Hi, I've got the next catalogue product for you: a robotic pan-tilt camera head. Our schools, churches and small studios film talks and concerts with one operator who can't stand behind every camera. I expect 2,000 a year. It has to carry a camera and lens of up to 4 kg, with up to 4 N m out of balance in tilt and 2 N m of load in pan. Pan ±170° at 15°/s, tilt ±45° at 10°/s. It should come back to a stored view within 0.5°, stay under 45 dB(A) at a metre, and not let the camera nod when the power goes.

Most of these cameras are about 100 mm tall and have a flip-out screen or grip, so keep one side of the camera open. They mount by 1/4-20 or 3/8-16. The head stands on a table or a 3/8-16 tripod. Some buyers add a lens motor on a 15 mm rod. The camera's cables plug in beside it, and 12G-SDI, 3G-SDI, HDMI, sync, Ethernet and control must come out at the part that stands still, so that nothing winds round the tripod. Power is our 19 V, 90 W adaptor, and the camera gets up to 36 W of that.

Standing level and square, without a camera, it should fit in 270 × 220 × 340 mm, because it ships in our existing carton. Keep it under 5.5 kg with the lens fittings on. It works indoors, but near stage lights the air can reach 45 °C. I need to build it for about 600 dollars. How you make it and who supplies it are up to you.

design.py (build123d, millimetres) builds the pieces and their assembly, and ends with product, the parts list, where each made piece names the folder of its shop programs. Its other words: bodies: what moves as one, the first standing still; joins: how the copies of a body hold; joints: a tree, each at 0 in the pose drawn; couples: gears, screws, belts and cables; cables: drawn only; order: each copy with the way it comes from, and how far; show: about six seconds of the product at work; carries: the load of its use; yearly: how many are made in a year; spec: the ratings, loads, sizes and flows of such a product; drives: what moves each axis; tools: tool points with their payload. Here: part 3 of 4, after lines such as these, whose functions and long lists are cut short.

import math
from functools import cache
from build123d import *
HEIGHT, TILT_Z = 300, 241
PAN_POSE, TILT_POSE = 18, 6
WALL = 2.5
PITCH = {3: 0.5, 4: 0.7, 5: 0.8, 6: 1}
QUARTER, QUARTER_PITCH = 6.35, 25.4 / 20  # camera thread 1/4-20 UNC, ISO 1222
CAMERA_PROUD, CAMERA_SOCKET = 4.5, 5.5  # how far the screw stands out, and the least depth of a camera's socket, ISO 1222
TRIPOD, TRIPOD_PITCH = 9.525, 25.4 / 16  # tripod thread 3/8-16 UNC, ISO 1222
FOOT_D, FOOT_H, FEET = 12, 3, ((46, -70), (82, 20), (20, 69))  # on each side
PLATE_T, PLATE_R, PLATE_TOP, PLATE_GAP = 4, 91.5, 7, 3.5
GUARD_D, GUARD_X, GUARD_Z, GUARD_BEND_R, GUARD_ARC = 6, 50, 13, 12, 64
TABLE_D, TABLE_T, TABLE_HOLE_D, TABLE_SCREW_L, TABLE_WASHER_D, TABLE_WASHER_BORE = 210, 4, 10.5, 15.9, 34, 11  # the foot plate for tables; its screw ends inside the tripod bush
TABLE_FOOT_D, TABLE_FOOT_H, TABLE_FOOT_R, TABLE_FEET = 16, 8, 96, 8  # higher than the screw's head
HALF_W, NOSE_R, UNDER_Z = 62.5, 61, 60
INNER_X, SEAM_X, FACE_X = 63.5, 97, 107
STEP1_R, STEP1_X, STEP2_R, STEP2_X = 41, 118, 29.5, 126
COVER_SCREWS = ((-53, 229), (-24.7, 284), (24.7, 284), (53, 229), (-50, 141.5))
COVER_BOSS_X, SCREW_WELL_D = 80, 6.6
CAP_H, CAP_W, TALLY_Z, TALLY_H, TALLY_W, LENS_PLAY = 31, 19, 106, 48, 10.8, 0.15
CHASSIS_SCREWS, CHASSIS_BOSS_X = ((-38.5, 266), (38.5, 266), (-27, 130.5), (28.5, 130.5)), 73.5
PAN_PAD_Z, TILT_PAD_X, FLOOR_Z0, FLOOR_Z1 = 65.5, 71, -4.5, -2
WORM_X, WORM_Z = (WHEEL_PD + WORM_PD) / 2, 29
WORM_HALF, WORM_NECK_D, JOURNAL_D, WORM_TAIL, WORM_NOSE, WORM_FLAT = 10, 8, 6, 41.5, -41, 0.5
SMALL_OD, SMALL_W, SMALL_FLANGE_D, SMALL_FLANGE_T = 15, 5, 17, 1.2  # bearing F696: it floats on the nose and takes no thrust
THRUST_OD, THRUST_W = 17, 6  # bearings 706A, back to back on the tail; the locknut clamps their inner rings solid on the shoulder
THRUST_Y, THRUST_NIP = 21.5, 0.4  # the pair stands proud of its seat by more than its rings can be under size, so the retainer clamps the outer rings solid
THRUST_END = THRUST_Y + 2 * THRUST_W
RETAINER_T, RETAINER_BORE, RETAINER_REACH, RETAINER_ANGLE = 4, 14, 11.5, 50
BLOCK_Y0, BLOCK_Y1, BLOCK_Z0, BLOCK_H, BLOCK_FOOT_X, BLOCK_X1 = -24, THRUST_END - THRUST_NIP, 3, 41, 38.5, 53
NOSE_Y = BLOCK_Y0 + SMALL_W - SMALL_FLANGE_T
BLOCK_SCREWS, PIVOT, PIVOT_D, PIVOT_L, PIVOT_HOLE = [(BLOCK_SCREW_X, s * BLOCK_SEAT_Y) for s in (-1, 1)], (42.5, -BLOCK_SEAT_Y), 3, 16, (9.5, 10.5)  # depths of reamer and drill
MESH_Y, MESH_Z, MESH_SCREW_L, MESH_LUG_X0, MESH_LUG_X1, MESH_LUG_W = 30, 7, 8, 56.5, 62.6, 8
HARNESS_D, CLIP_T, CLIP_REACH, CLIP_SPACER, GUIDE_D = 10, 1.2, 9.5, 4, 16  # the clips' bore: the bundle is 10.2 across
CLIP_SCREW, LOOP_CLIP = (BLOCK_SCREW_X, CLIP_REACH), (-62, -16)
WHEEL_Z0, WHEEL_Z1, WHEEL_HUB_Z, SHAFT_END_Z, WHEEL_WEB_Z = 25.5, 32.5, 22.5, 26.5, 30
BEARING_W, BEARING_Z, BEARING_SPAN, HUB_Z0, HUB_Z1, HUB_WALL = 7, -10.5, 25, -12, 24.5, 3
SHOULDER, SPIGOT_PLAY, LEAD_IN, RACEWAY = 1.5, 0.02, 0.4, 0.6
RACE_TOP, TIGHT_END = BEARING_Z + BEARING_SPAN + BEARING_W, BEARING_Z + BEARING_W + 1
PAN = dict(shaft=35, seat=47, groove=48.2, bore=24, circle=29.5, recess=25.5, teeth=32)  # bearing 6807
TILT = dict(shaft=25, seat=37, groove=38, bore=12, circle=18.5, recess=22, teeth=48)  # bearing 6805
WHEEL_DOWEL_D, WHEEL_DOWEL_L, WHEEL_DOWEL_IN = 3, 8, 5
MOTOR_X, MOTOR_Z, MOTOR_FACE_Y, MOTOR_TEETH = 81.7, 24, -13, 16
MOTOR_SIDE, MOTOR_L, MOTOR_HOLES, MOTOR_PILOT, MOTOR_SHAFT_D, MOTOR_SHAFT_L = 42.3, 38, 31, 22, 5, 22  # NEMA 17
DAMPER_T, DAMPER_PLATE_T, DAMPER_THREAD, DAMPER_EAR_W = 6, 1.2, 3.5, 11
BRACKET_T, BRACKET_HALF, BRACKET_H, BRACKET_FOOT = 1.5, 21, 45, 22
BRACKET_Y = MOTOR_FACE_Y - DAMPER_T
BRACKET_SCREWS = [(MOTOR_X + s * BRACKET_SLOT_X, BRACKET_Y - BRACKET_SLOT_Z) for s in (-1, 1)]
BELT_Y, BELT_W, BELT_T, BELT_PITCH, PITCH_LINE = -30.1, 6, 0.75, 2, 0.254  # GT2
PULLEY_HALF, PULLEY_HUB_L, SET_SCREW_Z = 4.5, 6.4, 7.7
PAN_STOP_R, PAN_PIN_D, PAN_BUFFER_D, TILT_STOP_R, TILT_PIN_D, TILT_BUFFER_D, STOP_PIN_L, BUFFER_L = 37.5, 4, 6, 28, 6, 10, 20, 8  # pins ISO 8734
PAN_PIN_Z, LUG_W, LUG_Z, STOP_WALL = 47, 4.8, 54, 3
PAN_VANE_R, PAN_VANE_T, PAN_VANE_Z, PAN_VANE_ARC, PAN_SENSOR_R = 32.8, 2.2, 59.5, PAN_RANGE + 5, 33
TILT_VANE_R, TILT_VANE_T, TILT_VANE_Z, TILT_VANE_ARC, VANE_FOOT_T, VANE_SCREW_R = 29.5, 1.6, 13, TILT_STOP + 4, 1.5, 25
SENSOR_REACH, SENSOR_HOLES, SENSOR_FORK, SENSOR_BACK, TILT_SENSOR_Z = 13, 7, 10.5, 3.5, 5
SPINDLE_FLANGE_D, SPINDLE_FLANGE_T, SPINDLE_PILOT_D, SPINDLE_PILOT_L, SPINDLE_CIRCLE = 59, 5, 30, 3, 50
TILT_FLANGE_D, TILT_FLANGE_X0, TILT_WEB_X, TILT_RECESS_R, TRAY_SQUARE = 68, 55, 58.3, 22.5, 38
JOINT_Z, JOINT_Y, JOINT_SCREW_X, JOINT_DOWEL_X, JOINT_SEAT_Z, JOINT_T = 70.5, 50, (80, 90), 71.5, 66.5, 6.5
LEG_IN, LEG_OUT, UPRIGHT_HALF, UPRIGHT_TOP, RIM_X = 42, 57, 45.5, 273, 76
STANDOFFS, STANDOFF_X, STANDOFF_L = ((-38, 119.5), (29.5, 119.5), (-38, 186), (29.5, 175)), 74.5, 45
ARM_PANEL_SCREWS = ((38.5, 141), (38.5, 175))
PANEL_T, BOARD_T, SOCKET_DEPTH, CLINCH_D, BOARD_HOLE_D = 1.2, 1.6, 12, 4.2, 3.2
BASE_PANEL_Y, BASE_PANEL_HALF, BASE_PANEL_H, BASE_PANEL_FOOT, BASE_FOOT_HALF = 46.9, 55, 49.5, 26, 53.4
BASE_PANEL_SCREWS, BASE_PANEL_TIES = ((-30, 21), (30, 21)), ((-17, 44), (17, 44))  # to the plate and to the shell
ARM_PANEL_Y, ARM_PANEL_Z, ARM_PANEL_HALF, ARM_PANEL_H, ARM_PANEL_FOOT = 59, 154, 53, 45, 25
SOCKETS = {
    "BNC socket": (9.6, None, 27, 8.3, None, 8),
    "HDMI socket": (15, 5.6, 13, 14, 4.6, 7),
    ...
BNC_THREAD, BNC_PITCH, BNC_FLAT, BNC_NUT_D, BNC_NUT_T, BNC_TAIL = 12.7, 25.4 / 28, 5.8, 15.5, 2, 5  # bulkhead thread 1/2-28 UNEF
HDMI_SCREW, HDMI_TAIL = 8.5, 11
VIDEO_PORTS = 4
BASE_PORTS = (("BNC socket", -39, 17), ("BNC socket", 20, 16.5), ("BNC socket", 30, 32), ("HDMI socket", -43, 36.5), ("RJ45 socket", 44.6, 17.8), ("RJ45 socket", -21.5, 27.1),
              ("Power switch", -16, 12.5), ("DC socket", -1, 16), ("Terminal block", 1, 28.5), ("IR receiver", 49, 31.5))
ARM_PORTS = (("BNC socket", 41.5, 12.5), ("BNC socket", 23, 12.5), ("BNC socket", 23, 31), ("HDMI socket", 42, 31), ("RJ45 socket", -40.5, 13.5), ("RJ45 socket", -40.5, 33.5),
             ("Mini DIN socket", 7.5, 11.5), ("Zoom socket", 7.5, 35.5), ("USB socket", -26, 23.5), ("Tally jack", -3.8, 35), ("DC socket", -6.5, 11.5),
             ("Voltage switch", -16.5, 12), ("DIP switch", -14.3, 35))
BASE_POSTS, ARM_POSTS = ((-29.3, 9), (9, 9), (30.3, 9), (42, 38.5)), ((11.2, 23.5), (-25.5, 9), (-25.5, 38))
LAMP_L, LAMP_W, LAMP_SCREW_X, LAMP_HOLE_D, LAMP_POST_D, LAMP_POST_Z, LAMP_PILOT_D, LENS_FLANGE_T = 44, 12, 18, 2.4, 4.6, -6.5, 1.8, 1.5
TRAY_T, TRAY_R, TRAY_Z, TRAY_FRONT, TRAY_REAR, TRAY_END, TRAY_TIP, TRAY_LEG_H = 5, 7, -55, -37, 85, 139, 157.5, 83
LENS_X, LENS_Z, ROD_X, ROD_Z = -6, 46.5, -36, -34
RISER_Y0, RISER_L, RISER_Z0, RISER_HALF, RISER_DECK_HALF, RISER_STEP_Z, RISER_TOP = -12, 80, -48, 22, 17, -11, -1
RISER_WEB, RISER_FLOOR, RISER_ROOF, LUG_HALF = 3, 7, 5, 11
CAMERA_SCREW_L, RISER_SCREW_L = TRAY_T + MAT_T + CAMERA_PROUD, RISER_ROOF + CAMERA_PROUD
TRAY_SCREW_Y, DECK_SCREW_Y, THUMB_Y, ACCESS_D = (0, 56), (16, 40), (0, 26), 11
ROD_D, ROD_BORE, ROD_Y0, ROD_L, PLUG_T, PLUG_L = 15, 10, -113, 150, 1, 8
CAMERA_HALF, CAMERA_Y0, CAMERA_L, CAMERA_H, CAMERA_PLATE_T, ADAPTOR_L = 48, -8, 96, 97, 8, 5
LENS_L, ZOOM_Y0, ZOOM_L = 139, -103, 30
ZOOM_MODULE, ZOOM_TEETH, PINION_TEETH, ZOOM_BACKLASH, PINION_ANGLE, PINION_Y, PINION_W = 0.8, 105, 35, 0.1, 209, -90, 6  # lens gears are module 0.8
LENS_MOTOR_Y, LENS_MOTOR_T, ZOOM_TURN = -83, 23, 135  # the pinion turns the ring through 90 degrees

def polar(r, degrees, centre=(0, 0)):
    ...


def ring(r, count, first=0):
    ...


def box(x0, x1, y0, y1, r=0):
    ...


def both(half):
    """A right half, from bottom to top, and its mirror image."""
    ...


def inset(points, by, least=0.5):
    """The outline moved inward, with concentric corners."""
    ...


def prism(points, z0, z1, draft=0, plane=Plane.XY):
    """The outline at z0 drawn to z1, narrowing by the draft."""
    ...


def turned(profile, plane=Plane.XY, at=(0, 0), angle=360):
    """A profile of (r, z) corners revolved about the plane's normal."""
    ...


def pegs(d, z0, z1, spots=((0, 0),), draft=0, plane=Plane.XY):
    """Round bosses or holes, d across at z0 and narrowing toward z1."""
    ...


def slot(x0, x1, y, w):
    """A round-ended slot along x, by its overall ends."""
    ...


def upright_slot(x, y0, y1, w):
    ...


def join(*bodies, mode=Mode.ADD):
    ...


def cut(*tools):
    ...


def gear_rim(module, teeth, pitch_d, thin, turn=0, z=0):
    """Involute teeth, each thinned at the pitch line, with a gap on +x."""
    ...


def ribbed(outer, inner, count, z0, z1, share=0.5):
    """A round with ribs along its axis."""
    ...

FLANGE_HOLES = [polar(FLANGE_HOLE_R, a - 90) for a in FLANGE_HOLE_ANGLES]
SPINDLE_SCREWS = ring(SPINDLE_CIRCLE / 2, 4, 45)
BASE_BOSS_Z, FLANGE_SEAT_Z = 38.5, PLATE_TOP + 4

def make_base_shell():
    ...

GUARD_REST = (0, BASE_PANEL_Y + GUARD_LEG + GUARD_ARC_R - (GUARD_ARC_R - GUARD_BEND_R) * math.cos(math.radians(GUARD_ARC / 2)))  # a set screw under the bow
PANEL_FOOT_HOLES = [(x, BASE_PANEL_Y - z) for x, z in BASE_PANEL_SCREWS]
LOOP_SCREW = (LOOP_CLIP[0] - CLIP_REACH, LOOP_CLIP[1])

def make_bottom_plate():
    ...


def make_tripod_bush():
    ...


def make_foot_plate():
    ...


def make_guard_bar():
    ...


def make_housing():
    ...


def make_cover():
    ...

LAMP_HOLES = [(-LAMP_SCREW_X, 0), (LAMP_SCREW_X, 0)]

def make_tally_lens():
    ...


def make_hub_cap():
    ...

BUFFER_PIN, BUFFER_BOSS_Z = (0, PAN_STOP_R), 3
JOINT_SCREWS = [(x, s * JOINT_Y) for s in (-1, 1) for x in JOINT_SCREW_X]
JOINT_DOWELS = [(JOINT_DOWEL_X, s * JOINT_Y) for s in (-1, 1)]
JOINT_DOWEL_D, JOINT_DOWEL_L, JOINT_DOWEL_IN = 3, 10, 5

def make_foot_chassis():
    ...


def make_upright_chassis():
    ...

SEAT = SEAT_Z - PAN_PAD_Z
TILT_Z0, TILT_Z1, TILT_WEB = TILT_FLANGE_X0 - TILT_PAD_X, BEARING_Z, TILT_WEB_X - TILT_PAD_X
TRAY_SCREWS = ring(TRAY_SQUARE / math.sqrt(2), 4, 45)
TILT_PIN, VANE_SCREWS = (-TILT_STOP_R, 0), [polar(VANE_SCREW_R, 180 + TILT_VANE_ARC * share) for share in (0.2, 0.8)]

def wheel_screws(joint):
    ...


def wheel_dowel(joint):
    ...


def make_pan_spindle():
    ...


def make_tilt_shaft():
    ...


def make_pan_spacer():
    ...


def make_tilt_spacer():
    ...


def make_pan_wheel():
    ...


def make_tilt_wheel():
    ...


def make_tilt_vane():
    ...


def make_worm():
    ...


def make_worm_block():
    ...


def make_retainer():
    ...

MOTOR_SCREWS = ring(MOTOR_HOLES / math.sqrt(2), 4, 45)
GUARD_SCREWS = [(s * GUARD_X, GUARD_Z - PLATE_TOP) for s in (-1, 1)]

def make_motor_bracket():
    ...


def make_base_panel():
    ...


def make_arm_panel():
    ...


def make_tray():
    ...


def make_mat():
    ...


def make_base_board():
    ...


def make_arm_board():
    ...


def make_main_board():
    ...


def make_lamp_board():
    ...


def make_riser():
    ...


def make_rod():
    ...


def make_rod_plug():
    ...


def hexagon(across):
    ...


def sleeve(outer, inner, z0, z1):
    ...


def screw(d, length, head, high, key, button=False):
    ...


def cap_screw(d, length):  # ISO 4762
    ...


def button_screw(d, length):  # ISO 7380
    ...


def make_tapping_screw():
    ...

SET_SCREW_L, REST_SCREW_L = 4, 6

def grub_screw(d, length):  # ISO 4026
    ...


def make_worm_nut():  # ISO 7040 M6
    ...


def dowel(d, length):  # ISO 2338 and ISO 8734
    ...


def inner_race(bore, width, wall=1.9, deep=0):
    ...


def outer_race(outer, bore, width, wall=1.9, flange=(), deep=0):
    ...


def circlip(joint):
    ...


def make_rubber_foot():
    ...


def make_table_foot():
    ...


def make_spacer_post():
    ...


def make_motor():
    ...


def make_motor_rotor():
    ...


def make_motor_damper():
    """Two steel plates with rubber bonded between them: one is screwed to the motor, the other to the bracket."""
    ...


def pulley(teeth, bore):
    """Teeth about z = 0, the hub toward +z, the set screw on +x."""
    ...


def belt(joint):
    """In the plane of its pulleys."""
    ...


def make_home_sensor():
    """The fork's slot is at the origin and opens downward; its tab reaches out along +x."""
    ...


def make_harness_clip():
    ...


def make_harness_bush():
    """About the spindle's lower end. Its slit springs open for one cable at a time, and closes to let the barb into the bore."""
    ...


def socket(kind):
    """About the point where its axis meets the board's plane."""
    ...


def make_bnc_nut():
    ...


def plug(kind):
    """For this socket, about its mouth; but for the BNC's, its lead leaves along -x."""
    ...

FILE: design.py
def make_camera_screw():
    with BuildPart() as piece:
        add(ribbed(8, 7.5, 24, 0, 3))
        add(pegs(QUARTER, 0, -CAMERA_SCREW_L))
        cut(prism(box(-8, 8, -0.7, 0.7), 1.5, 3))
    return piece.part


def wing(plane):
    return [*pegs(9, 0, 9, plane=plane), prism(both([(4, 3), (11, 8, 2), (11, 13, 2), (3, 10)]), -2, 2, plane=Plane(plane.origin, plane.x_dir, -plane.y_dir))]


THUMB_L = 10


def make_thumb_screw():
    with BuildPart() as piece:
        add(wing(Plane.XY))
        add(pegs(5, 0, -THUMB_L))
    return piece.part


CAMERA_Z0 = RISER_TOP
LENS_AXIS = Plane((LENS_X, CAMERA_Y0, LENS_Z), x_dir=(1, 0, 0), z_dir=(0, -1, 0))
ZOOM_Z0, ZOOM_Z1, ZOOM_SEAT_R = CAMERA_Y0 - ZOOM_Y0 - ZOOM_L, CAMERA_Y0 - ZOOM_Y0, 39


def make_camera_plate():
    with BuildPart() as piece:
        add(prism(box(LENS_X - CAMERA_HALF - 4, LENS_X + CAMERA_HALF + 4, CAMERA_Y0, CAMERA_Y0 + CAMERA_L, 1), CAMERA_Z0, CAMERA_Z0 + CAMERA_PLATE_T))
        cut([pegs(d, CAMERA_Z0, CAMERA_Z0 + CAMERA_SOCKET, [(LENS_X, y)])[0] for y, d in zip(DECK_SCREW_Y, (QUARTER, TRIPOD))])
    return piece.part


def screw_heads(d, face, spots, plane, out=1):
    """Socket heads, sunk flush in a face."""
    cut([head - body for head, body in zip(pegs(d + 0.6, face, face - out, spots, plane=plane), pegs(d, face, face - out, spots, plane=plane))])
    cut([plane * (Pos(*p) * prism(hexagon(0.45 * d), face, face - 1.5 * out)) for p in spots])


def make_camera_body():
    h, top, low = CAMERA_HALF, CAMERA_Z0 + CAMERA_H - LENS_Z, CAMERA_Z0 - LENS_Z
    section = both([(h + 3.2, low + CAMERA_PLATE_T), (h, low + 12, 2), (h, top - 7, 2), (h - 7, top, 2)])
    side, record, back = Plane.YZ.offset(LENS_X), [(9 - h, low + 16)], CAMERA_Y0 + CAMERA_L
    with BuildPart() as piece:
        add([prism(outline, z0, z1, plane=LENS_AXIS) for outline, z0, z1 in ((section, 0, -3), (inset(section, 0.4), -3, -3.5), (section, -3.5, -CAMERA_L))])  # with the front plate's seam
        cut(prism(box(5 - h, h - 5, low + 10, top - 8, 7), 0, -3, 25, LENS_AXIS))
        join(pegs(70, -3, 0, plane=LENS_AXIS), pegs(11, -3, 0.5, record, plane=LENS_AXIS), pegs(8, 0.5, 1.5, record, plane=LENS_AXIS))
        for s in (-1, 1):  # sunk panels with the air inlets, screw heads, and the ribbed latch
            cut(prism(box(CAMERA_Y0 + 16, back - 18, 26, 85, 3), s * h, s * (h - 2), 30, side))
            cut([prism(upright_slot(CAMERA_Y0 + 26 + 4 * k, z + k % 2 * 3, z + k % 2 * 3 + 5.4, 2.6), s * h, s * (h - 4), plane=side) for k in range(12) for z in (55, 61.5, 68, 74.5)])
            screw_heads(4.5, s * h, [(y, z) for y in (CAMERA_Y0 + 7, back - 14) for z in (18, 84)], side, s)
            screw_heads(3.5, s * h, [(CAMERA_Y0 + 2.4, 87)], side, s)
            add([prism(box(back - 10 + 2 * k, back - 8.8 + 2 * k, 82, 88), s * (h - 1), s * (h + 1.2), plane=side) for k in range(5)])
    return piece.part

def make_lens_barrel():
    seam = lambda r, z: [(r, z), (r - 0.5, z), (r - 0.5, z + 0.5), (r, z + 0.5)]
    profile = [(0, 4), (33, 4), (34, 5), *seam(34, 19), (34, 27), (37, 30), (37.5, 38), (39, 42), *seam(39, 42.5), (40, ZOOM_Z0 - 3), (41.5, ZOOM_Z0 - 0.1), (ZOOM_SEAT_R, ZOOM_Z0 - 0.1),
               (ZOOM_SEAT_R, ZOOM_Z1 + 0.1), (41.5, ZOOM_Z1 + 0.1), *seam(41.5, ZOOM_Z1 + 4), *seam(41.5, ZOOM_Z1 + 26), (41.5, LENS_L - 8), (39.8, LENS_L - 7), (39.8, LENS_L), (38.5, LENS_L),
               (38.5, LENS_L - 2), (37, LENS_L - 2), (37, LENS_L - 3), (32, LENS_L - 4), (31, LENS_L - 7), (0, LENS_L - 7)]
    button = [(CAMERA_Y0 - 48, LENS_Z)]
    with BuildPart() as piece:
        add(turned(profile, LENS_AXIS))
        join(LENS_AXIS * ribbed(42.5, 41.7, 100, ZOOM_Z1 + 6, ZOOM_Z1 + 25), LENS_AXIS * ribbed(38.3, 37.7, 60, 31, 37))
        add([LENS_AXIS * (Rot(0, 0, a) * turned(box(39, 41.5, LENS_L - 4, LENS_L - 1.5), angle=100)) for a in (55, 175, 295)])  # the hood's bayonet
        add(pegs(12.5, LENS_X + 37, LENS_X + 40.2, button, plane=Plane.YZ))
        cut(pegs(10, LENS_X + 39.5, LENS_X + 41, button, plane=Plane.YZ))
        add(pegs(9, LENS_X + 39, LENS_X + 40.8, button, plane=Plane.YZ))
    return piece.part


def make_lens_glass():
    with BuildPart() as piece:
        with BuildSketch(Plane.XZ):
            with BuildLine():
                Polyline((0, 5), (0, 0), (31, 0))
                RadiusArc((31, 0), (0, 5), -98.6)
            make_face()
        revolve(axis=Axis.Z)
    return piece.part


def lens_gear(teeth, width, bore):
    with BuildPart() as piece:
        extrude(Face(gear_rim(ZOOM_MODULE, teeth, ZOOM_MODULE * teeth, ZOOM_BACKLASH)), width, dir=(0, 0, 1))
        cut(pegs(bore, 0, width))
    return piece.part


def make_zoom_ring():
    return lens_gear(ZOOM_TEETH, ZOOM_L, 2 * ZOOM_SEAT_R + 0.1)


def make_lens_pinion():
    with BuildPart() as piece:
        add(lens_gear(PINION_TEETH, PINION_W, 6))
        join(pegs(6, -12, PINION_W), pegs(14, PINION_W, PINION_W + 1), pegs(8, PINION_W, PINION_W + 3))
        cut(prism(box(-4, 4, -0.7, 0.7), PINION_W + 1.5, PINION_W + 3))
    return piece.part


PINION_AT = polar(ZOOM_MODULE * (ZOOM_TEETH + PINION_TEETH) / 2, PINION_ANGLE, (LENS_X, LENS_Z))


def make_lens_motor():
    """About the tilt axis; the case with its rod clamp."""
    front, back, on_face = -LENS_MOTOR_Y, -LENS_MOTOR_Y - LENS_MOTOR_T, dict(plane=Plane.XZ)
    face, middle = front - 2.5, (front + back) / 2
    case = [(-71, -73.5), (-47, -68), (-43, -61), (-55, -3), (-60, 6), (-90, -4), (-90, -22), (-80.5, -68.5)]
    clamp = [(-50, -44), (-36, -47, 3), (-30, -51, 2), (-24, -48, 2), (-24, -30, 6), (-32, -23, 2), (-35, -11, 2), (-46, -13, 2), (-46, -21), (-54, -22)]
    outward = lambda x, y, z: Plane((x, -y, z), x_dir=(0, 1, 0), z_dir=(-0.66, 0, 0.75))
    with BuildPart() as piece:
        add([prism(outline, z0, z1, **on_face) for outline, z0, z1 in ((case, face, middle), (inset(case, 0.4), middle, middle - 0.4), (case, middle - 0.4, back))])  # two halves and their seam
        seams = [p for z in (back + 7, face - 6) for p in ((21, z), (20.6, z), (20.6, z + 0.4), (21, z + 0.4))]
        add(turned([(0, back), (21, back), *seams, (21, face), (18.5, front), (0, front)], Plane.XZ, (-76, 13)))
        join(pegs(19, front - 0.5, back, [PINION_AT], **on_face), prism(clamp, front - 1, front - 19, **on_face), pegs(24, front - 1, front - 19, [(ROD_X, ROD_Z)], **on_face))
        add(wing(Plane((-34, LENS_MOTOR_Y + 10, -15.5), x_dir=(0, 1, 0), z_dir=(math.cos(0.26), 0, math.sin(0.26)))))
        add(prism([(-102, -11.5), (-86, -29.5), (-76, -12), (-91, -1.8)], front - 0.3, back + 1, **on_face))  # the sockets' boss
        cut([pegs(7, 1, -6, plane=outward(-96.5, y, -6.7))[0] for y in (middle - 5, middle + 5)])
        join(prism([(-101.5, -38), (-84, -58), (-84, -40), (-93, -30.5)], middle + 6, middle - 6, **on_face), turned([(0, -2), (4.5, -2), (4.5, 27, 1), (0, 27)], outward(-97.3, middle, -34.3)))  # the aerial
        add(pegs(5, face, face + 0.8, [(-80, -36), (-78, -44), (-76, -52)], **on_face))  # keys
        add([prism(key, face, face + 0.8, **on_face) for key in ([(-67, -55.5), (-62, -61.5), (-59, -54.5)], [(-74, -25), (-66, -23.5), (-71, -18)])])
        cut(prism([(-70.5, -52.5), (-59, -50), (-63.5, -28), (-75, -30.5)], face, face - 0.6, **on_face), prism(slot(-86, -78, -60, 1.6), face, face - 0.6, **on_face))  # display and lamp
        cut(prism([(-78, -78), (-44, -70), (-46, -64), (-78, -71.5)], middle + 5.5, middle - 5.5, **on_face))  # the shoe
        screw_heads(4.5, face, [(-58.5, -7.5), (-49, -61.5), (-74.5, -67)], Plane.XZ)
        cut(pegs(6, front, front - 5, [(-86, 4.5), (-83, -12)], **on_face))
        cut(pegs(ROD_D, front + 1, back - 1, [(ROD_X, ROD_Z)], plane=Plane.XZ), pegs(6.1, front, front - 11.2, [PINION_AT], plane=Plane.XZ))
        cut(prism([(ROD_X - 0.5, ROD_Z), (ROD_X + 0.5, ROD_Z), (-39.5, -10), (-40.5, -10)], front, front - 20, plane=Plane.XZ))
    return piece.part


# ======== Frames
def frame(origin, x, z):
    return Plane(origin, x_dir=x, z_dir=z).location


HEAD = Pos(0, 0, TABLE_T + TABLE_FOOT_H) * Rot(0, 0, -90)  # it stands on its foot plate
BASE = HEAD * Rot(0, 0, -PAN_POSE)
TRAY = HEAD * Pos(0, 0, TILT_Z) * Rot(-TILT_POSE, 0, 0)
PAN_DRIVE, TILT_DRIVE = DRIVES = [HEAD * Pos(0, 0, PAN_PAD_Z), HEAD * Pos(TILT_PAD_X, 0, TILT_Z) * Rot(0, 90, 0)]
SPINDLE, SHAFT = BASE * Pos(0, 0, PAN_PAD_Z), TRAY * Pos(TILT_PAD_X, 0, 0) * Rot(0, 90, 0)
WORMS = [d * Pos(WORM_X, 0, WORM_Z) * Rot(-90, 0, 0) for d in DRIVES]
MOTORS = [d * Pos(MOTOR_X, MOTOR_FACE_Y, MOTOR_Z) * Rot(90, 0, 0) for d in DRIVES]
WORM_PULLEYS = [w * Pos(0, 0, BELT_Y) * Rot(180, 0, 0) for w in WORMS]
MOTOR_PULLEYS = [m * Pos(0, 0, MOTOR_FACE_Y - BELT_Y) * Rot(180, 0, 0) for m in MOTORS]
NOSES = [w * Pos(0, 0, NOSE_Y) * Rot(180, 0, 0) for w in WORMS]
RETAINERS = [w * Pos(0, 0, THRUST_END) * Rot(0, 0, -RETAINER_ANGLE) for w in WORMS]
SENSORS = [PAN_DRIVE * Rot(0, 0, -90) * Pos(PAN_SENSOR_R, 0, 0), TILT_DRIVE * Pos(-TILT_VANE_R, 0, TILT_SENSOR_Z + SENSOR_BACK) * Rot(0, 180, 0)]
SENSOR_SCREWS = [(SENSOR_REACH, s * SENSOR_HOLES / 2) for s in (-1, 1)]
BASE_PANEL = BASE * frame((0, BASE_PANEL_Y, PLATE_TOP), (1, 0, 0), (0, -1, 0))
ARM_PANEL = HEAD * frame((RIM_X, ARM_PANEL_Y, ARM_PANEL_Z), (0, 0, -1), (0, -1, 0))
BASE_BOARD_AT, ARM_BOARD_AT = (panel * Pos(0, 0, SOCKET_DEPTH + BOARD_T) * Rot(0, 180, 0) for panel in (BASE_PANEL, ARM_PANEL))
PORTS = [(kind, board * Pos(-x, y, BOARD_T) * Rot(0, 0, turn * (kind != "BNC socket"))) for board, ports, turn in ((BASE_BOARD_AT, BASE_PORTS, 0), (ARM_BOARD_AT, ARM_PORTS, 90)) for kind, x, y in ports]
PLUGGED = {kind: place * Pos(0, 0, SOCKETS[kind][2]) for kind, place in (PORTS[len(BASE_PORTS) + k] for k in (0, 6, 10))}
OUTWARD = HEAD * Plane.YZ.location
MAIN_BOARD_X = STANDOFF_X + STANDOFF_L
MAIN_BOARD_AT = OUTWARD * Pos(0, 0, MAIN_BOARD_X)
LAMPS = [HEAD * frame((SEAM_X, WALL + 0.2 - HALF_W, TALLY_Z), (0, 0, 1), (0, -1, 0)), HEAD * frame((STEP2_X - WALL, 0, TILT_Z), (0, 0, 1), (1, 0, 0))]
LAMP_BOARDS_AT = [lamp * Pos(0, 0, LAMP_POST_Z - BOARD_T) for lamp in LAMPS]
DECK = TRAY * frame((TILT_FLANGE_X0, 0, TRAY_Z), (0, 1, 0), (0, 0, 1))
ROD = TRAY * Pos(ROD_X, ROD_Y0, ROD_Z) * Rot(-90, 0, 0)
LENS = TRAY * LENS_AXIS.location
PINION = TRAY * frame((PINION_AT[0], PINION_Y + PINION_W, PINION_AT[1]), (1, 0, 0), (0, -1, 0))
FLIP = Rot(180, 0, 0)


def on(place, spots, z, piece, turn=Rot(0, 0, 0)):
    return [place * Pos(x, y, z) * turn * piece for x, y in spots]


def sockets(kind):
    piece = socket(kind)
    return [place * piece for name, place in PORTS if name == kind]


if __name__ == "__main__":
    m3x5, m3x6, m3x8, m3x10 = button_screw(3, 5), button_screw(3, 6), cap_screw(3, 8), cap_screw(3, 10)
    small_flange = [(SMALL_OD / 2, SMALL_W - SMALL_FLANGE_T), (SMALL_FLANGE_D / 2, SMALL_W - SMALL_FLANGE_T), (SMALL_FLANGE_D / 2, SMALL_W)]
    worm, block, bracket, damper, motor, rotor = make_worm(), make_worm_block(), make_motor_bracket(), make_motor_damper(), make_motor(), make_motor_rotor()
    small_inner, small_outer = inner_race(JOURNAL_D, SMALL_W, 1.2), outer_race(SMALL_OD, JOURNAL_D, SMALL_W, 1.2, small_flange)
    thrust_inner, thrust_outer = inner_race(JOURNAL_D, THRUST_W, 1.7), outer_race(THRUST_OD, JOURNAL_D, THRUST_W, 1.7)
    motor_pulley, set_screw, sensor, lamp_board = pulley(MOTOR_TEETH, MOTOR_SHAFT_D), grub_screw(3, SET_SCREW_L), make_home_sensor(), make_lamp_board()
    block_screw, mesh_screw, clinch, tapping = cap_screw(4, 45), grub_screw(3, MESH_SCREW_L), sleeve(CLINCH_D, 3, 0, SOCKET_DEPTH), make_tapping_screw()
    retainer, pivot, clip, joint_pin, bnc_nut = make_retainer(), dowel(PIVOT_D, PIVOT_L), make_harness_clip(), dowel(JOINT_DOWEL_D, JOINT_DOWEL_L), make_bnc_nut()
    nut, wheel_pin, races = make_worm_nut(), dowel(WHEEL_DOWEL_D, WHEEL_DOWEL_L), [(0, 0, BEARING_Z), (0, 0, BEARING_Z + BEARING_SPAN)]
    pan_inner, tilt_inner = (inner_race(joint["shaft"], BEARING_W, deep=RACEWAY) for joint in (PAN, TILT))
    pan_outer, tilt_outer = (outer_race(joint["seat"], joint["shaft"], BEARING_W, deep=RACEWAY) for joint in (PAN, TILT))
    assembly = Compound(children=[
        BASE * make_base_shell(),  # Base shell-1
        BASE * Pos(0, 0, FOOT_H) * make_bottom_plate(),  # Bottom plate-1
        BASE * Pos(0, 0, PLATE_TOP) * make_tripod_bush(),  # Tripod bush-1
        *on(BASE, both(FEET), FOOT_H, make_rubber_foot()),  # Rubber foot
        BASE * Pos(0, 0, -TABLE_T) * make_foot_plate(),  # Foot plate-1
        *on(BASE, ring(TABLE_FOOT_R, TABLE_FEET), -TABLE_T, make_table_foot()),  # Table foot
        BASE * sleeve(TABLE_WASHER_D, TABLE_WASHER_BORE, 0, FOOT_H),  # Foot washer-1
        BASE * Pos(0, 0, -TABLE_T) * FLIP * screw(TRIPOD, TABLE_SCREW_L, 16.7, 5, 5.56, True),  # Foot screw-1
        *on(BASE, FLANGE_HOLES, FLANGE_SEAT_Z, cap_screw(3, 8)),  # Base screw
        BASE_PANEL * make_base_panel(),  # Base panel-1
        *on(BASE, PANEL_FOOT_HOLES, PLATE_TOP + PANEL_T, m3x5),  # Panel screw
        *on(OUTWARD, ARM_PANEL_SCREWS, RIM_X + PANEL_T, m3x5),  # Panel screw
        *on(BASE_PANEL, BASE_PANEL_TIES, 0, m3x5, FLIP),  # Panel screw
        BASE * Pos(0, BASE_PANEL_Y, GUARD_Z) * make_guard_bar(),  # Guard bar-1
        *on(BASE_PANEL, GUARD_SCREWS, PANEL_T, m3x5),  # Guard screw
        BASE * Pos(*GUARD_REST, GUARD_Z - GUARD_D / 2 - REST_SCREW_L) * FLIP * grub_screw(3, REST_SCREW_L),  # Rest screw-1
        *on(BASE_PANEL, BASE_POSTS, 0, clinch),  # Clinch standoff
        *on(ARM_PANEL, ARM_POSTS, 0, clinch),  # Clinch standoff
        BASE_BOARD_AT * make_base_board(),  # Base board-1
        ARM_PANEL * make_arm_panel(),  # Arm panel-1
        ARM_BOARD_AT * make_arm_board(),  # Arm board-1
        *on(BASE_PANEL, BASE_POSTS, SOCKET_DEPTH + BOARD_T, m3x6),  # Board screw
        *on(ARM_PANEL, ARM_POSTS, SOCKET_DEPTH + BOARD_T, m3x6),  # Board screw
        *on(OUTWARD, STANDOFFS, MAIN_BOARD_X + BOARD_T, m3x6),  # Board screw
        *sockets("BNC socket"),  # BNC socket
        *[place * Pos(0, 0, SOCKET_DEPTH) * bnc_nut for kind, place in PORTS if kind == "BNC socket"],  # BNC nut
        *sockets("HDMI socket"),  # HDMI socket
        *[place * Pos(0, -HDMI_SCREW, SOCKET_DEPTH) * m3x5 for kind, place in PORTS if kind == "HDMI socket"],  # Socket screw
        *sockets("RJ45 socket"),  # RJ45 socket
        *sockets("Mini DIN socket"),  # Mini DIN socket
        *sockets("Zoom socket"),  # Zoom socket
        *sockets("DC socket"),  # DC socket
        *sockets("Tally jack"),  # Tally jack
        *sockets("USB socket"),  # USB socket
        *sockets("Voltage switch"),  # Voltage switch
        *sockets("DIP switch"),  # DIP switch
        *sockets("Power switch"),  # Power switch
        *sockets("Terminal block"),  # Terminal block
        *sockets("IR receiver"),  # IR receiver
        SPINDLE * make_pan_spindle(),  # Pan spindle-1
        *on(BASE, SPINDLE_SCREWS, BASE_BOSS_Z, cap_screw(4, 12), FLIP),  # Spindle screw
        SPINDLE * Pos(0, 0, SEAT - SPINDLE_PILOT_L) * make_harness_bush(),  # Harness bush-1
        PAN_DRIVE * Pos(*BUFFER_PIN, PAN_PIN_Z - PAN_PAD_Z) * dowel(PAN_PIN_D, STOP_PIN_L),  # Pan pin-1
        SHAFT * Pos(*TILT_PIN, TILT_Z0) * dowel(TILT_PIN_D, STOP_PIN_L),  # Tilt pin-1
        PAN_DRIVE * Pos(*BUFFER_PIN, PAN_PIN_Z - PAN_PAD_Z) * sleeve(PAN_BUFFER_D, PAN_PIN_D + 0.05, 0, BUFFER_L),  # Pan buffer-1
        SHAFT * Pos(*TILT_PIN, FLOOR_Z0) * sleeve(TILT_BUFFER_D, TILT_PIN_D + 0.05, 0, BUFFER_L),  # Tilt buffer-1
        PAN_DRIVE * make_foot_chassis(),  # Foot chassis-1
        TILT_DRIVE * make_upright_chassis(),  # Upright chassis-1
        *on(HEAD, JOINT_DOWELS, JOINT_Z - JOINT_DOWEL_IN, joint_pin),  # Chassis dowel
        *on(HEAD, JOINT_SCREWS, JOINT_SEAT_Z, cap_screw(5, 10), FLIP),  # Chassis screw
        *[SPINDLE * Pos(p) * pan_inner for p in races],  # Pan inner ring
        *[PAN_DRIVE * Pos(p) * pan_outer for p in races],  # Pan outer ring
        *[SHAFT * Pos(p) * tilt_inner for p in races],  # Tilt inner ring
        *[TILT_DRIVE * Pos(p) * tilt_outer for p in races],  # Tilt outer ring
        PAN_DRIVE * Pos(0, 0, BEARING_Z + BEARING_W) * make_pan_spacer(),  # Pan spacer-1
        TILT_DRIVE * Pos(0, 0, BEARING_Z + BEARING_W) * make_tilt_spacer(),  # Tilt spacer-1
        PAN_DRIVE * Pos(0, 0, RACE_TOP) * circlip(PAN),  # Pan circlip-1
        TILT_DRIVE * Pos(0, 0, RACE_TOP) * circlip(TILT),  # Tilt circlip-1
        SPINDLE * sleeve(PAN["shaft"] + 4, PAN["shaft"] + 0.3, RACE_TOP, WHEEL_HUB_Z),  # Pan wave washer-1
        SHAFT * sleeve(TILT["shaft"] + 4, TILT["shaft"] + 0.3, RACE_TOP, WHEEL_HUB_Z),  # Tilt wave washer-1
        SHAFT * make_tilt_shaft(),  # Tilt shaft-1
        SPINDLE * make_pan_wheel(),  # Pan wheel-1
        SHAFT * make_tilt_wheel(),  # Tilt wheel-1
        SHAFT * make_tilt_vane(),  # Tilt vane-1
        *on(SHAFT, VANE_SCREWS, WHEEL_Z0 - VANE_FOOT_T, m3x6, FLIP),  # Vane screw
        *on(SPINDLE, wheel_dowel(PAN), SHAFT_END_Z - WHEEL_DOWEL_IN, wheel_pin),  # Wheel dowel
        *on(SHAFT, wheel_dowel(TILT), SHAFT_END_Z - WHEEL_DOWEL_IN, wheel_pin),  # Wheel dowel
        *on(SPINDLE, wheel_screws(PAN), WHEEL_WEB_Z, m3x8),  # Wheel screw
        *on(SHAFT, wheel_screws(TILT), WHEEL_WEB_Z, m3x8),  # Wheel screw
        *[d * block for d in DRIVES],  # Worm block
        *[d * Pos(*PIVOT, FLOOR_Z0) * pivot for d in DRIVES],  # Block dowel
        *[c for d in DRIVES for c in on(d, BLOCK_SCREWS, BLOCK_H, block_screw)],  # Block screw
        *[d * Pos(BLOCK_X1 + MESH_SCREW_L, MESH_Y, MESH_Z) * Rot(0, 90, 0) * mesh_screw for d in DRIVES],  # Mesh screw
        *[w * worm for w in WORMS],  # Worm
        *[n * small_inner for n in NOSES],  # Nose inner ring
        *[n * small_outer for n in NOSES],  # Nose outer ring
        *[w * Pos(0, 0, THRUST_Y + k * THRUST_W) * thrust_inner for w in WORMS for k in (0, 1)],  # Thrust inner ring
        *[w * Pos(0, 0, THRUST_Y + k * THRUST_W) * thrust_outer for w in WORMS for k in (0, 1)],  # Thrust outer ring
        *[w * Pos(0, 0, THRUST_END) * nut for w in WORMS],  # Worm nut
        *[r * retainer for r in RETAINERS],  # Retainer
        *[c for r in RETAINERS for c in on(r, ring(RETAINER_REACH, 2), RETAINER_T, m3x10)],  # Retainer screw
        WORM_PULLEYS[0] * pulley(PAN["teeth"], JOURNAL_D),  # Pan pulley-1
        WORM_PULLEYS[1] * pulley(TILT["teeth"], JOURNAL_D),  # Tilt pulley-1
        *[p * motor_pulley for p in MOTOR_PULLEYS],  # Motor pulley
        *[p * Pos(JOURNAL_D / 2 - WORM_FLAT + SET_SCREW_L, 0, SET_SCREW_Z) * Rot(0, 90, 0) * set_screw for p in WORM_PULLEYS],  # Set screw
        *[p * Pos(MOTOR_SHAFT_D / 2 - WORM_FLAT + SET_SCREW_L, 0, SET_SCREW_Z) * Rot(0, 90, 0) * set_screw for p in MOTOR_PULLEYS],  # Set screw
        PAN_DRIVE * Pos(0, BELT_Y, 0) * Rot(90, 0, 0) * belt(PAN),  # Pan belt-1
        TILT_DRIVE * Pos(0, BELT_Y, 0) * Rot(90, 0, 0) * belt(TILT),  # Tilt belt-1
        *[d * Pos(MOTOR_X, BRACKET_Y, 0) * Rot(90, 0, 0) * bracket for d in DRIVES],  # Motor bracket
        *[c for d in DRIVES for c in on(d, BRACKET_SCREWS, BRACKET_T, m3x6)],  # Bracket screw
        *[m * damper for m in MOTORS],  # Motor damper
        *[m * motor for m in MOTORS],  # Motor
        *[m * rotor for m in MOTORS],  # Motor rotor
        *[c for m in MOTORS for c in on(m, MOTOR_SCREWS[::2], DAMPER_PLATE_T, m3x5) + on(m, MOTOR_SCREWS[1::2], DAMPER_T + BRACKET_T, m3x5)],  # Motor screw
        *[s * sensor for s in SENSORS],  # Home sensor
        *on(SENSORS[0], SENSOR_SCREWS, SENSOR_BACK, m3x8),  # Sensor screw
        *on(SENSORS[1], SENSOR_SCREWS, 0, m3x8, FLIP),  # Sensor screw
        PAN_DRIVE * Pos(*CLIP_SCREW, BLOCK_H) * sleeve(5, 3.2, 0, CLIP_SPACER),  # Clip spacer-1
        PAN_DRIVE * Pos(CLIP_SCREW[0], 0, BLOCK_H + CLIP_SPACER) * clip,  # Harness clip-1
        PAN_DRIVE * Pos(*CLIP_SCREW, BLOCK_H + CLIP_SPACER + CLIP_T) * button_screw(3, 10),  # Clip screw-1
        BASE * Pos(*LOOP_CLIP, PLATE_TOP) * Rot(0, 0, 90) * clip,  # Harness clip-2
        BASE * Pos(*LOOP_SCREW, PLATE_TOP + CLIP_T) * m3x5,  # Loop screw-1
        HEAD * make_housing(),  # Housing-1
        *on(OUTWARD, CHASSIS_SCREWS, RIM_X, m3x8),  # Housing screw
        *on(OUTWARD, STANDOFFS, STANDOFF_X, make_spacer_post()),  # Spacer post
        MAIN_BOARD_AT * make_main_board(),  # Main board-1
        LAMPS[0] * make_tally_lens(),  # Tally lens-1
        LAMPS[1] * make_hub_cap(),  # Hub cap-1
        *[place * lamp_board for place in LAMP_BOARDS_AT],  # Lamp board
        *[c for place in LAMP_BOARDS_AT for c in on(place, LAMP_HOLES, 0, tapping, FLIP)],  # Lamp screw
        HEAD * make_cover(),  # Cover-1
        *on(OUTWARD, COVER_SCREWS, COVER_BOSS_X + WALL, m3x10),  # Cover screw
        DECK * make_tray(),  # Tray-1
        DECK * Pos(0, 0, TRAY_T) * make_mat(),  # Mat-1
        *on(SHAFT, TRAY_SCREWS, TILT_Z0 - TRAY_T, button_screw(5, 10), FLIP),  # Tray screw
        TRAY * make_riser(),  # Riser-1
        *on(TRAY, [(LENS_X, y) for y in TRAY_SCREW_Y], TRAY_Z, make_camera_screw(), FLIP),  # Camera screw
        *on(TRAY, [(LENS_X, y) for y in DECK_SCREW_Y], RISER_TOP - RISER_ROOF, screw(QUARTER, RISER_SCREW_L, 9.5, QUARTER, 4.76), FLIP),  # Riser screw
        TRAY * Pos(LENS_X, DECK_SCREW_Y[1], CAMERA_Z0) * sleeve(TRIPOD, QUARTER, 0, ADAPTOR_L),  # Thread adaptor-1
        ROD * make_rod(),  # Rod-1
        *[end * make_rod_plug() for end in (ROD, ROD * Pos(0, 0, ROD_L) * FLIP)],  # Rod plug
        *on(TRAY, [(ROD_X - ROD_D / 2 - THUMB_L, y) for y in THUMB_Y], ROD_Z, make_thumb_screw(), Rot(0, -90, 0)),  # Thumb screw
        TRAY * make_lens_motor(),  # Lens motor-1
        PINION * Rot(0, 0, PINION_ANGLE - 180 + 180 / PINION_TEETH) * make_lens_pinion(),  # Lens pinion-1
        TRAY * make_camera_plate(),  # Camera plate-1
        TRAY * make_camera_body(),  # Camera body-1
        LENS * sleeve(73, 50, 0, 4),  # Lens mount-1
        TRAY * make_lens_barrel(),  # Lens barrel-1
        LENS * Pos(0, 0, LENS_L - 7) * make_lens_glass(),  # Lens glass-1
        LENS * Pos(0, 0, ZOOM_Z0) * Rot(0, 0, PINION_ANGLE) * make_zoom_ring(),  # Zoom ring-1
        PLUGGED["BNC socket"] * plug("BNC socket"),  # BNC plug-1
        PLUGGED["Mini DIN socket"] * plug("Mini DIN socket"),  # Mini DIN plug-1
        PLUGGED["DC socket"] * plug("DC socket"),  # DC plug-1
    ])


# ======== Product
def at(place, x=0, y=0, z=0):
    return [round(v, 4) for v in (place * Pos(x, y, z)).position]


def way(place, x=0, y=0, z=1):
    return [round(a - b, 6) for a, b in zip((place * Pos(x, y, z)).position, place.position)]


def copies(name, first, last=None):
    return [f"{name}-{k}" for k in (range(1, first + 1) if last is None else range(first, last + 1))]


def made(name, material, finish, threads=()):
    return {name: {"folder": name.lower().replace(" ", "_"), "material": material, "finish": finish, **({"threads": list(threads)} if threads else {})}}


def bought(what, finish, material, grams, **more):
    return {"bought": what, "finish": finish, "material": material, "grams": grams, **more}


def thread(male, d, pitch, start, end):
    return {"male": male, "d": d, "pitch": pitch, "from": list(start), "to": list(end)}


def hinge(name, base, moves, place, axis, limits=None):
    return {"name": name, "type": "hinge", "on": base, "moves": moves, "at": at(place), "axis": way(place, *axis), **({"range": limits} if limits else {})}


def put(names, place, direction, travel):
    return {"put": [names] if isinstance(names, str) else names, "from": way(place, *direction), "travel": travel}


def start(*names):
    return {"put": list(names)}


UP, DOWN, OUT, IN, REAR, FRONT = (0, 0, 1), (0, 0, -1), (1, 0, 0), (-1, 0, 0), (0, 1, 0), (0, -1, 0)
GREY, BLACK, DIE_CAST = "#3b3e40 paint", "#17181a paint", "aluminium A380"
STEPPER, LENS_DRIVE = "NEMA 17 hybrid stepper motor 42 x 38, 1.8 deg, 1.2 A, 0.4 N m", "lens motor with gearbox and 15 mm rod clamp, 7.2 to 24 V, 1 N m"
CAMERA, SMALL_BEARING = "box cinema camera with base plate and geared 24-70 zoom lens", "flanged ball bearing F696ZZ 6 x 15 x 5"
THRUST_BEARING = "angular contact ball bearing 706A 6 x 17 x 6, 30 deg, for pairing, 700 N of thrust"

pulley_thread = lambda bore: [thread(False, 3, PITCH[3], (bore / 2 - 0.2, 0, SET_SCREW_Z), (bore / 2 + 4, 0, SET_SCREW_Z))]

PIECES = {
    **made("Base shell", DIE_CAST, GREY), **made("Housing", DIE_CAST, GREY), **made("Cover", "PC-ABS", "#3b3e40 plastic"),
    **made("Foot chassis", DIE_CAST, "aluminium"), **made("Upright chassis", DIE_CAST, "aluminium"),
    **made("Bottom plate", "aluminium 5052-H32", "aluminium"), **made("Foot plate", "aluminium 5052-H32", "aluminium"), **made("Tripod bush", "stainless steel 303", "stainless steel"),
    **made("Guard bar", "mild steel S235", "chrome"), **made("Base panel", "steel DC01", BLACK), **made("Arm panel", "steel DC01", BLACK),
    **made("Pan spindle", "steel C45", "blackened steel"), **made("Tilt shaft", "aluminium 7075-T6", "aluminium"),
    **made("Pan spacer", "aluminium 6061-T6", "aluminium"), **made("Tilt spacer", "aluminium 6061-T6", "aluminium"),
    **made("Pan wheel", "phosphor bronze", "bronze"), **made("Tilt wheel", "phosphor bronze", "bronze"),
    **made("Retainer", "structural steel S355", "zinc steel"), **made("Tilt vane", "ABS", "black plastic"),
    **made("Worm", "alloy steel 42CrMo4", "steel"), **made("Worm block", "aluminium 6063-T6", "aluminium"), **made("Motor bracket", "steel DC01", "zinc steel"),
    **made("Tally lens", "PC", "#ff3d5e plastic"), **made("Hub cap", "PC", "#3a50d8 plastic"),
    **made("Tray", "aluminium 5052-H32", "polished aluminium"), **made("Mat", "rubber", "black rubber"),
    **made("Riser", "aluminium 6063-T6", "black anodised"), **made("Rod", "aluminium 6061-T6", "black anodised"), **made("Rod plug", "aluminium 6061-T6", "blue anodised"),
    **made("Base board", "FR4", "green"), **made("Arm board", "FR4", "green"), **made("Main board", "FR4", "green"), **made("Lamp board", "FR4", "green"),
    **{f"{name} screw": {"bought": size, "finish": "blackened steel"} for size, names in {
        "ISO7380 M3x5": ["Guard", "Panel", "Motor", "Socket", "Loop"], "ISO7380 M3x6": ["Board", "Bracket", "Vane"], "ISO7380 M3x10": ["Clip"], "ISO4762 M3x8": ["Base", "Wheel", "Sensor", "Housing"], "ISO4762 M3x10": ["Cover", "Retainer"],
        "ISO4762 M4x45": ["Block"], "ISO4762 M4x12": ["Spindle"], "ISO4026 M3x8": ["Mesh"], "ISO4762 M5x10": ["Chassis"], "ISO7380 M5x10": ["Tray"], "ISO4026 M3x4": ["Set"], "ISO4026 M3x6": ["Rest"], "TAPPING 2.2x6.5": ["Lamp"]}.items() for name in names},
    **{name: {"bought": size} for name, size in {
        "Rubber foot": "FOOT 12x3", "Clinch standoff": "STANDOFF M3x12", "Worm nut": "ISO7040 M6", "Chassis dowel": "ISO2338 3x10",
        "Wheel dowel": "ISO2338 3x8", "Block dowel": "ISO2338 3x16", "Tilt inner ring": "BEARING 6805", "Tilt outer ring": "BEARING 6805"}.items()},
    **{f"{name} pin": bought(f"hardened dowel pin ISO 8734 {d} x {STOP_PIN_L}", "steel", "bearing steel 100Cr6", grams) for name, d, grams in (("Pan", PAN_PIN_D, 2), ("Tilt", TILT_PIN_D, 4.4))},
    **{f"{name} buffer": bought(f"urethane buffer sleeve {d} x {out} x {BUFFER_L}, 95 Shore A", "#c8862a plastic", "TPU", 0.4) for name, d, out in (("Pan", PAN_PIN_D, PAN_BUFFER_D), ("Tilt", TILT_PIN_D, TILT_BUFFER_D))},
    "Pan inner ring": bought("ball bearing 6807ZZ 35 x 47 x 7", "steel", "steel", 11), "Pan outer ring": bought("ball bearing 6807ZZ 35 x 47 x 7", "steel", "steel", 17),
    "Nose inner ring": bought(SMALL_BEARING, "steel", "steel", 1), "Nose outer ring": bought(SMALL_BEARING, "steel", "steel", 3),
    "Thrust inner ring": bought(THRUST_BEARING, "steel", "steel", 2), "Thrust outer ring": bought(THRUST_BEARING, "steel", "steel", 4),
    "Pan circlip": bought("bore snap ring SB 47 x 1.5", "blackened steel", "spring steel", 4, flexible=True),
    "Tilt circlip": bought("bore snap ring SB 37 x 1.5", "blackened steel", "spring steel", 3, flexible=True),
    "Pan wave washer": bought("wave spring washer 35 x 39, free height 2.5, 150 N at 1.0", "steel", "spring steel", 1),
    "Tilt wave washer": bought("wave spring washer 25 x 29, free height 2.2, 120 N at 1.0", "steel", "spring steel", 1),
    "Motor": bought(STEPPER, BLACK, "steel", 215, threads=[thread(False, 3, PITCH[3], (*p, 0), (*p, -5.5)) for p in MOTOR_SCREWS]), "Motor rotor": bought(STEPPER, "steel", "steel", 50),
    "Motor damper": bought("NEMA 17 steel and rubber damper, 6 mm", "zinc steel", "steel", 16, threads=[thread(False, 3, PITCH[3], (*p, DAMPER_T), (*p, DAMPER_T - DAMPER_THREAD)) for p in MOTOR_SCREWS[1::2]]),
    "Motor pulley": bought("GT2 timing pulley, 16 teeth, bore 5", "aluminium", "aluminium", 4, threads=pulley_thread(MOTOR_SHAFT_D)),
    "Pan pulley": bought("GT2 timing pulley, 32 teeth, bore 6", "aluminium", "aluminium", 10, threads=pulley_thread(JOURNAL_D)),
    "Tilt pulley": bought("GT2 timing pulley, 48 teeth, bore 6", "aluminium", "aluminium", 20, threads=pulley_thread(JOURNAL_D)),
    "Pan belt": bought("GT2 timing belt 140 x 6", "black rubber", "rubber", 1), "Tilt belt": bought("GT2 timing belt 158 x 6", "black rubber", "rubber", 1),
    "Home sensor": bought("slotted optical switch, 5 mm slot, 5 V, with lead", "black plastic", "PC", 2),
    "Harness bush": bought("split nylon snap bush 24 x 16 x 8 with a flange", "white plastic", "PA6", 2), "Harness clip": bought("nylon P-clip for a 10 mm harness", "white plastic", "PA6", 1),
    "Clip spacer": bought("nylon spacer 3.2 x 5 x 4", "white plastic", "PA6", 0.1),
    "BNC plug": bought("75 ohm BNC plug of the camera's SDI lead", "nickel", "brass", 10), "DC plug": bought("angled barrel plug 5.5 x 2.1 of the camera's power lead", "black plastic", "PVC", 4),
    "Mini DIN plug": bought("angled 8-pin mini-DIN plug of the lens motor's lead", "black plastic", "PVC", 6),
    "Spacer post": bought("hexagon spacer M3 x 45, male-female", "aluminium", "aluminium", 3,
                          threads=[thread(True, 3, PITCH[3], (0, 0, 0), (0, 0, -6)), thread(False, 3, PITCH[3], (0, 0, STANDOFF_L), (0, 0, STANDOFF_L - 8))]),
    "BNC socket": bought("75 ohm 12G bulkhead BNC socket, 1/2-28, crimped on its lead of the harness", "nickel", "brass", 10,
                         threads=[thread(True, BNC_THREAD, BNC_PITCH, (0, 0, SOCKET_DEPTH - PANEL_T), (0, 0, SOCKET_DEPTH + 4))]),
    "BNC nut": bought("slotted round nut 1/2-28 for a BNC socket", "nickel", "brass", 1, threads=[thread(False, BNC_THREAD, BNC_PITCH, (0, 0, 0), (0, 0, BNC_NUT_T))]),
    "HDMI socket": bought("HDMI type A panel socket, moulded on the harness's 18 Gb/s lead", "nickel", "PVC", 6,
                          threads=[thread(False, 3, PITCH[3], (0, -HDMI_SCREW, SOCKET_DEPTH - PANEL_T), (0, -HDMI_SCREW, SOCKET_DEPTH - PANEL_T - 6))]),
    "RJ45 socket": bought("RJ45 socket PJ012-8P8CX, upright, with two pegs, for boards", "black plastic", "PBT", 3),
    **{name: bought(f"mini-DIN socket, {pins} pins, upright, for boards", "black plastic", "PBT", 3) for name, pins in (("Mini DIN socket", 8), ("Zoom socket", 4))},
    "DC socket": bought("barrel socket 5.5 x 2.1, upright, 24 V 7 A", "black plastic", "PBT", 2), "Tally jack": bought("3.5 mm jack socket PJ398SM, upright, for boards", "black plastic", "PBT", 1),
    "USB socket": bought("USB type A socket 105057, upright, with three soldered stakes, for boards", "nickel", "steel", 2), "Voltage switch": bought("slide switch, one changeover, 30 V 6 A", "black plastic", "PA6", 1),
    "DIP switch": bought("DIP switch, four ways, raised", "red plastic", "PBT", 1), "Power switch": bought("rocker switch for boards, 24 V 6 A", "dark red plastic", "PA6", 3),
    "Terminal block": bought("pluggable terminal block, four ways, 5 mm, 10 A", "black plastic", "PA6", 7), "IR receiver": bought("infrared receiver 38 kHz on a stand, 5 V", "black plastic", "epoxy", 1),
    "Camera screw": bought(f"knurled camera screw 1/4-20 x {CAMERA_SCREW_L}", "stainless steel", "stainless steel", 7, threads=[thread(True, QUARTER, QUARTER_PITCH, (0, 0, 0), (0, 0, -CAMERA_SCREW_L))]),
    "Riser screw": bought("socket cap screw 1/4-20 x 3/8", "blackened steel", "steel", 5, threads=[thread(True, QUARTER, QUARTER_PITCH, (0, 0, 0), (0, 0, -RISER_SCREW_L))]),
    "Thread adaptor": bought("thread adaptor 1/4-20 to 3/8-16", "brass", "brass", 2, threads=[thread(True, TRIPOD, TRIPOD_PITCH, (0, 0, 0), (0, 0, ADAPTOR_L)), thread(False, QUARTER, QUARTER_PITCH, (0, 0, 0), (0, 0, ADAPTOR_L))]),
    "Table foot": bought(f"rubber foot {TABLE_FOOT_D} x {TABLE_FOOT_H}", "black rubber", "rubber", 1.6),
    "Foot washer": bought(f"flat washer {TABLE_WASHER_BORE} x {TABLE_WASHER_D} x {FOOT_H}", "zinc steel", "steel", 19),
    "Foot screw": bought("socket button screw 3/8-16 x 5/8", "blackened steel", "steel", 13, threads=[thread(True, TRIPOD, TRIPOD_PITCH, (0, 0, 0), (0, 0, -TABLE_SCREW_L))]),
    "Thumb screw": bought("wing screw M5 x 10", BLACK, "steel", 5, threads=[thread(True, 5, PITCH[5], (0, 0, 0), (0, 0, -THUMB_L))]),
    "Lens motor": bought(LENS_DRIVE, "#26282c paint", "aluminium", 215), "Lens pinion": bought(LENS_DRIVE, "blackened steel", "steel", 15),
    "Camera plate": bought(CAMERA, BLACK, "aluminium", 90, threads=[thread(False, d, pitch, (LENS_X, y, CAMERA_Z0), (LENS_X, y, CAMERA_Z0 + CAMERA_SOCKET))
                                                                    for y, d, pitch in zip(DECK_SCREW_Y, (QUARTER, TRIPOD), (QUARTER_PITCH, TRIPOD_PITCH))]),
    "Camera body": bought(CAMERA, BLACK, "aluminium", 1080, prop=True), "Lens mount": bought(CAMERA, "brass", "brass", 20, prop=True), "Lens barrel": bought(CAMERA, BLACK, "aluminium", 730, prop=True),
    "Lens glass": bought(CAMERA, "#4a4046 plastic", "glass", 40, prop=True), "Zoom ring": bought(CAMERA, "#1c1c1e plastic", "PC", 35),
}

KINDS = [kind for kind, place in PORTS]
PORT_COPIES = [f"{kind}-{KINDS[:k + 1].count(kind)}" for k, kind in enumerate(KINDS)]
BASE_SOCKETS, ARM_SOCKETS = PORT_COPIES[:len(BASE_PORTS)], PORT_COPIES[len(BASE_PORTS):]
AXES = ("Pan", "Tilt")
PLUGS = {"BNC plug-1": ARM_SOCKETS[0], "Mini DIN plug-1": ARM_SOCKETS[6], "DC plug-1": ARM_SOCKETS[10]}

BODIES = {
    "base": ["Base shell-1"],
    "arm": ["Foot chassis-1", "Upright chassis-1", "Housing-1", "Cover-1", "Arm panel-1", "Arm board-1", "Main board-1", "Tally lens-1", "Hub cap-1", "Pan pin-1", "Pan buffer-1", "Clip spacer-1", "Harness clip-1", "Clip screw-1", *PLUGS,
            *ARM_SOCKETS, *copies("BNC nut", 4, 6), "Socket screw-2", *copies("Panel screw", 3, 4), *copies("Clinch standoff", 5, 7), *copies("Board screw", 5, 11), *copies("Motor screw", 8), *copies("Cover screw", len(COVER_SCREWS)),
            *(f"{axis} {name}-1" for axis in AXES for name in ("spacer", "circlip", "belt")),
            *(c for name in ("Pan outer ring", "Tilt outer ring", "Nose outer ring", "Chassis dowel", "Worm block", "Retainer", "Block dowel", "Mesh screw", "Motor bracket", "Motor damper", "Motor", "Home sensor", "Lamp board")
              for c in copies(name, 2)),
            *(c for name in ("Chassis screw", "Block screw", "Thrust outer ring", "Retainer screw", "Bracket screw", "Sensor screw", "Housing screw", "Spacer post", "Lamp screw") for c in copies(name, 4))],
    "tray": ["Tray-1", "Mat-1", "Tilt shaft-1", "Tilt wheel-1", "Tilt wave washer-1", "Tilt pin-1", "Tilt buffer-1", "Tilt vane-1", *copies("Vane screw", 2), "Wheel dowel-2", *copies("Wheel screw", 5, 8),
             *copies("Tilt inner ring", 2), *copies("Tray screw", 4), "Riser-1", *copies("Camera screw", 2), *copies("Riser screw", 2), "Thread adaptor-1", "Rod-1", *copies("Rod plug", 2), *copies("Thumb screw", 2),
             "Lens motor-1", "Camera plate-1", "Camera body-1", "Lens mount-1", "Lens barrel-1", "Lens glass-1"],
    **{f"{axis.lower()} worm": [f"Worm-{n}", f"{axis} pulley-1", f"Set screw-{n}", f"Nose inner ring-{n}", *copies("Thrust inner ring", 2 * n - 1, 2 * n), f"Worm nut-{n}"] for n, axis in enumerate(AXES, 1)},
    **{f"{axis.lower()} rotor": [f"Motor rotor-{n}", f"Motor pulley-{n}", f"Set screw-{n + 2}"] for n, axis in enumerate(AXES, 1)},
    "zoom ring": ["Zoom ring-1"], "lens pinion": ["Lens pinion-1"],
}

JOINS = [
    ["Tripod bush-1", "Bottom plate-1", "press"], ["Pan pin-1", "Foot chassis-1", "press"], ["Tilt pin-1", "Tilt shaft-1", "press"],
    ["Pan buffer-1", "Pan pin-1", "glue"], ["Tilt buffer-1", "Tilt pin-1", "glue"], ["Harness bush-1", "Pan spindle-1", "snap"],
    ["Wheel dowel-1", "Pan spindle-1", "press"], ["Wheel dowel-2", "Tilt shaft-1", "press"], ["Pan circlip-1", "Foot chassis-1", "snap"], ["Tilt circlip-1", "Upright chassis-1", "snap"],
    ["Tally lens-1", "Housing-1", "glue"], ["Hub cap-1", "Cover-1", "glue"], ["Mat-1", "Tray-1", "glue"], ["Lens motor-1", "Rod-1", "clamp"],
    ["Pan inner ring-1", "Pan spindle-1", "press"], ["Pan outer ring-1", "Foot chassis-1", "press"], ["Pan outer ring-2", "Foot chassis-1", "glue"],
    ["Tilt inner ring-1", "Tilt shaft-1", "press"], ["Tilt outer ring-1", "Upright chassis-1", "press"], ["Tilt outer ring-2", "Upright chassis-1", "glue"],
    ["Nose outer ring-1", "Worm block-1", "press"], ["Nose outer ring-2", "Worm block-2", "press"],
    *([male, female, "press"] for male, female in PLUGS.items()),  # the BNC plug holds by its bayonet, the others by their contact springs
    *([c, other, how] for names, other, how in (
        (copies("Rubber foot", 2 * len(FEET)), "Bottom plate-1", "glue"), (copies("Table foot", TABLE_FEET), "Foot plate-1", "glue"), (copies("Rod plug", 2), "Rod-1", "glue"), (copies("Clinch standoff", 4), "Base panel-1", "press"), (copies("Clinch standoff", 5, 7), "Arm panel-1", "press"),
        ([*copies("Chassis dowel", 2), "Block dowel-1"], "Foot chassis-1", "press"), (["Block dowel-2"], "Upright chassis-1", "press"),
        (BASE_SOCKETS[VIDEO_PORTS:], "Base board-1", "solder"), (ARM_SOCKETS[VIDEO_PORTS:], "Arm board-1", "solder")) for c in names),
]


def bearing(name, n):
    return [f"{name} outer ring-{n}", f"{name} inner ring-{n}"]


def hub_steps(axis, place, shaft):
    """The first bearing is pressed in by its outer ring, and the shaft into it while a sleeve backs its inner ring through the empty bore. The second bearing slips in, so no force goes through balls."""
    return [put(bearing(axis, 1), place, UP, 45), put(shaft, place, DOWN, 50), put(f"{axis} spacer-1", place, UP, 40), put(bearing(axis, 2), place, UP, 20), put(f"{axis} circlip-1", place, UP, 10)]


def drive_groups(n):
    """The worm in its block and the motor on its bracket, each with its pulley."""
    axis, place, pair = AXES[n - 1], DRIVES[n - 1], (2 * n - 1, 2 * n)
    return [
        {"group": f"{axis} worm shaft", "steps": [start(f"Worm-{n}"), *(put(bearing("Thrust", k), place, REAR, 25) for k in pair), put(f"Worm nut-{n}", place, REAR, 15)]},
        {"group": f"{axis} worm", "steps": [
            start(f"Worm block-{n}"), put(bearing("Nose", n), place, FRONT, 15), put(f"@{axis} worm shaft", place, REAR, 80), put(f"Retainer-{n}", place, REAR, 15),
            put(copies("Retainer screw", *pair), place, REAR, 12), put(f"{axis} pulley-1", place, FRONT, 20), put(f"Set screw-{n}", place, OUT, 10)]},
        {"group": f"{axis} motor", "steps": [
            start(f"Motor-{n}", f"Motor rotor-{n}"), put(f"Motor damper-{n}", place, FRONT, 30), put(copies("Motor screw", 4 * n - 3, 4 * n - 2), place, FRONT, 15),
            put(f"Motor bracket-{n}", place, FRONT, 30), put(copies("Motor screw", 4 * n - 1, 4 * n), place, FRONT, 15), put(f"Motor pulley-{n}", place, FRONT, 20), put(f"Set screw-{n + 2}", place, OUT, 10)]}]
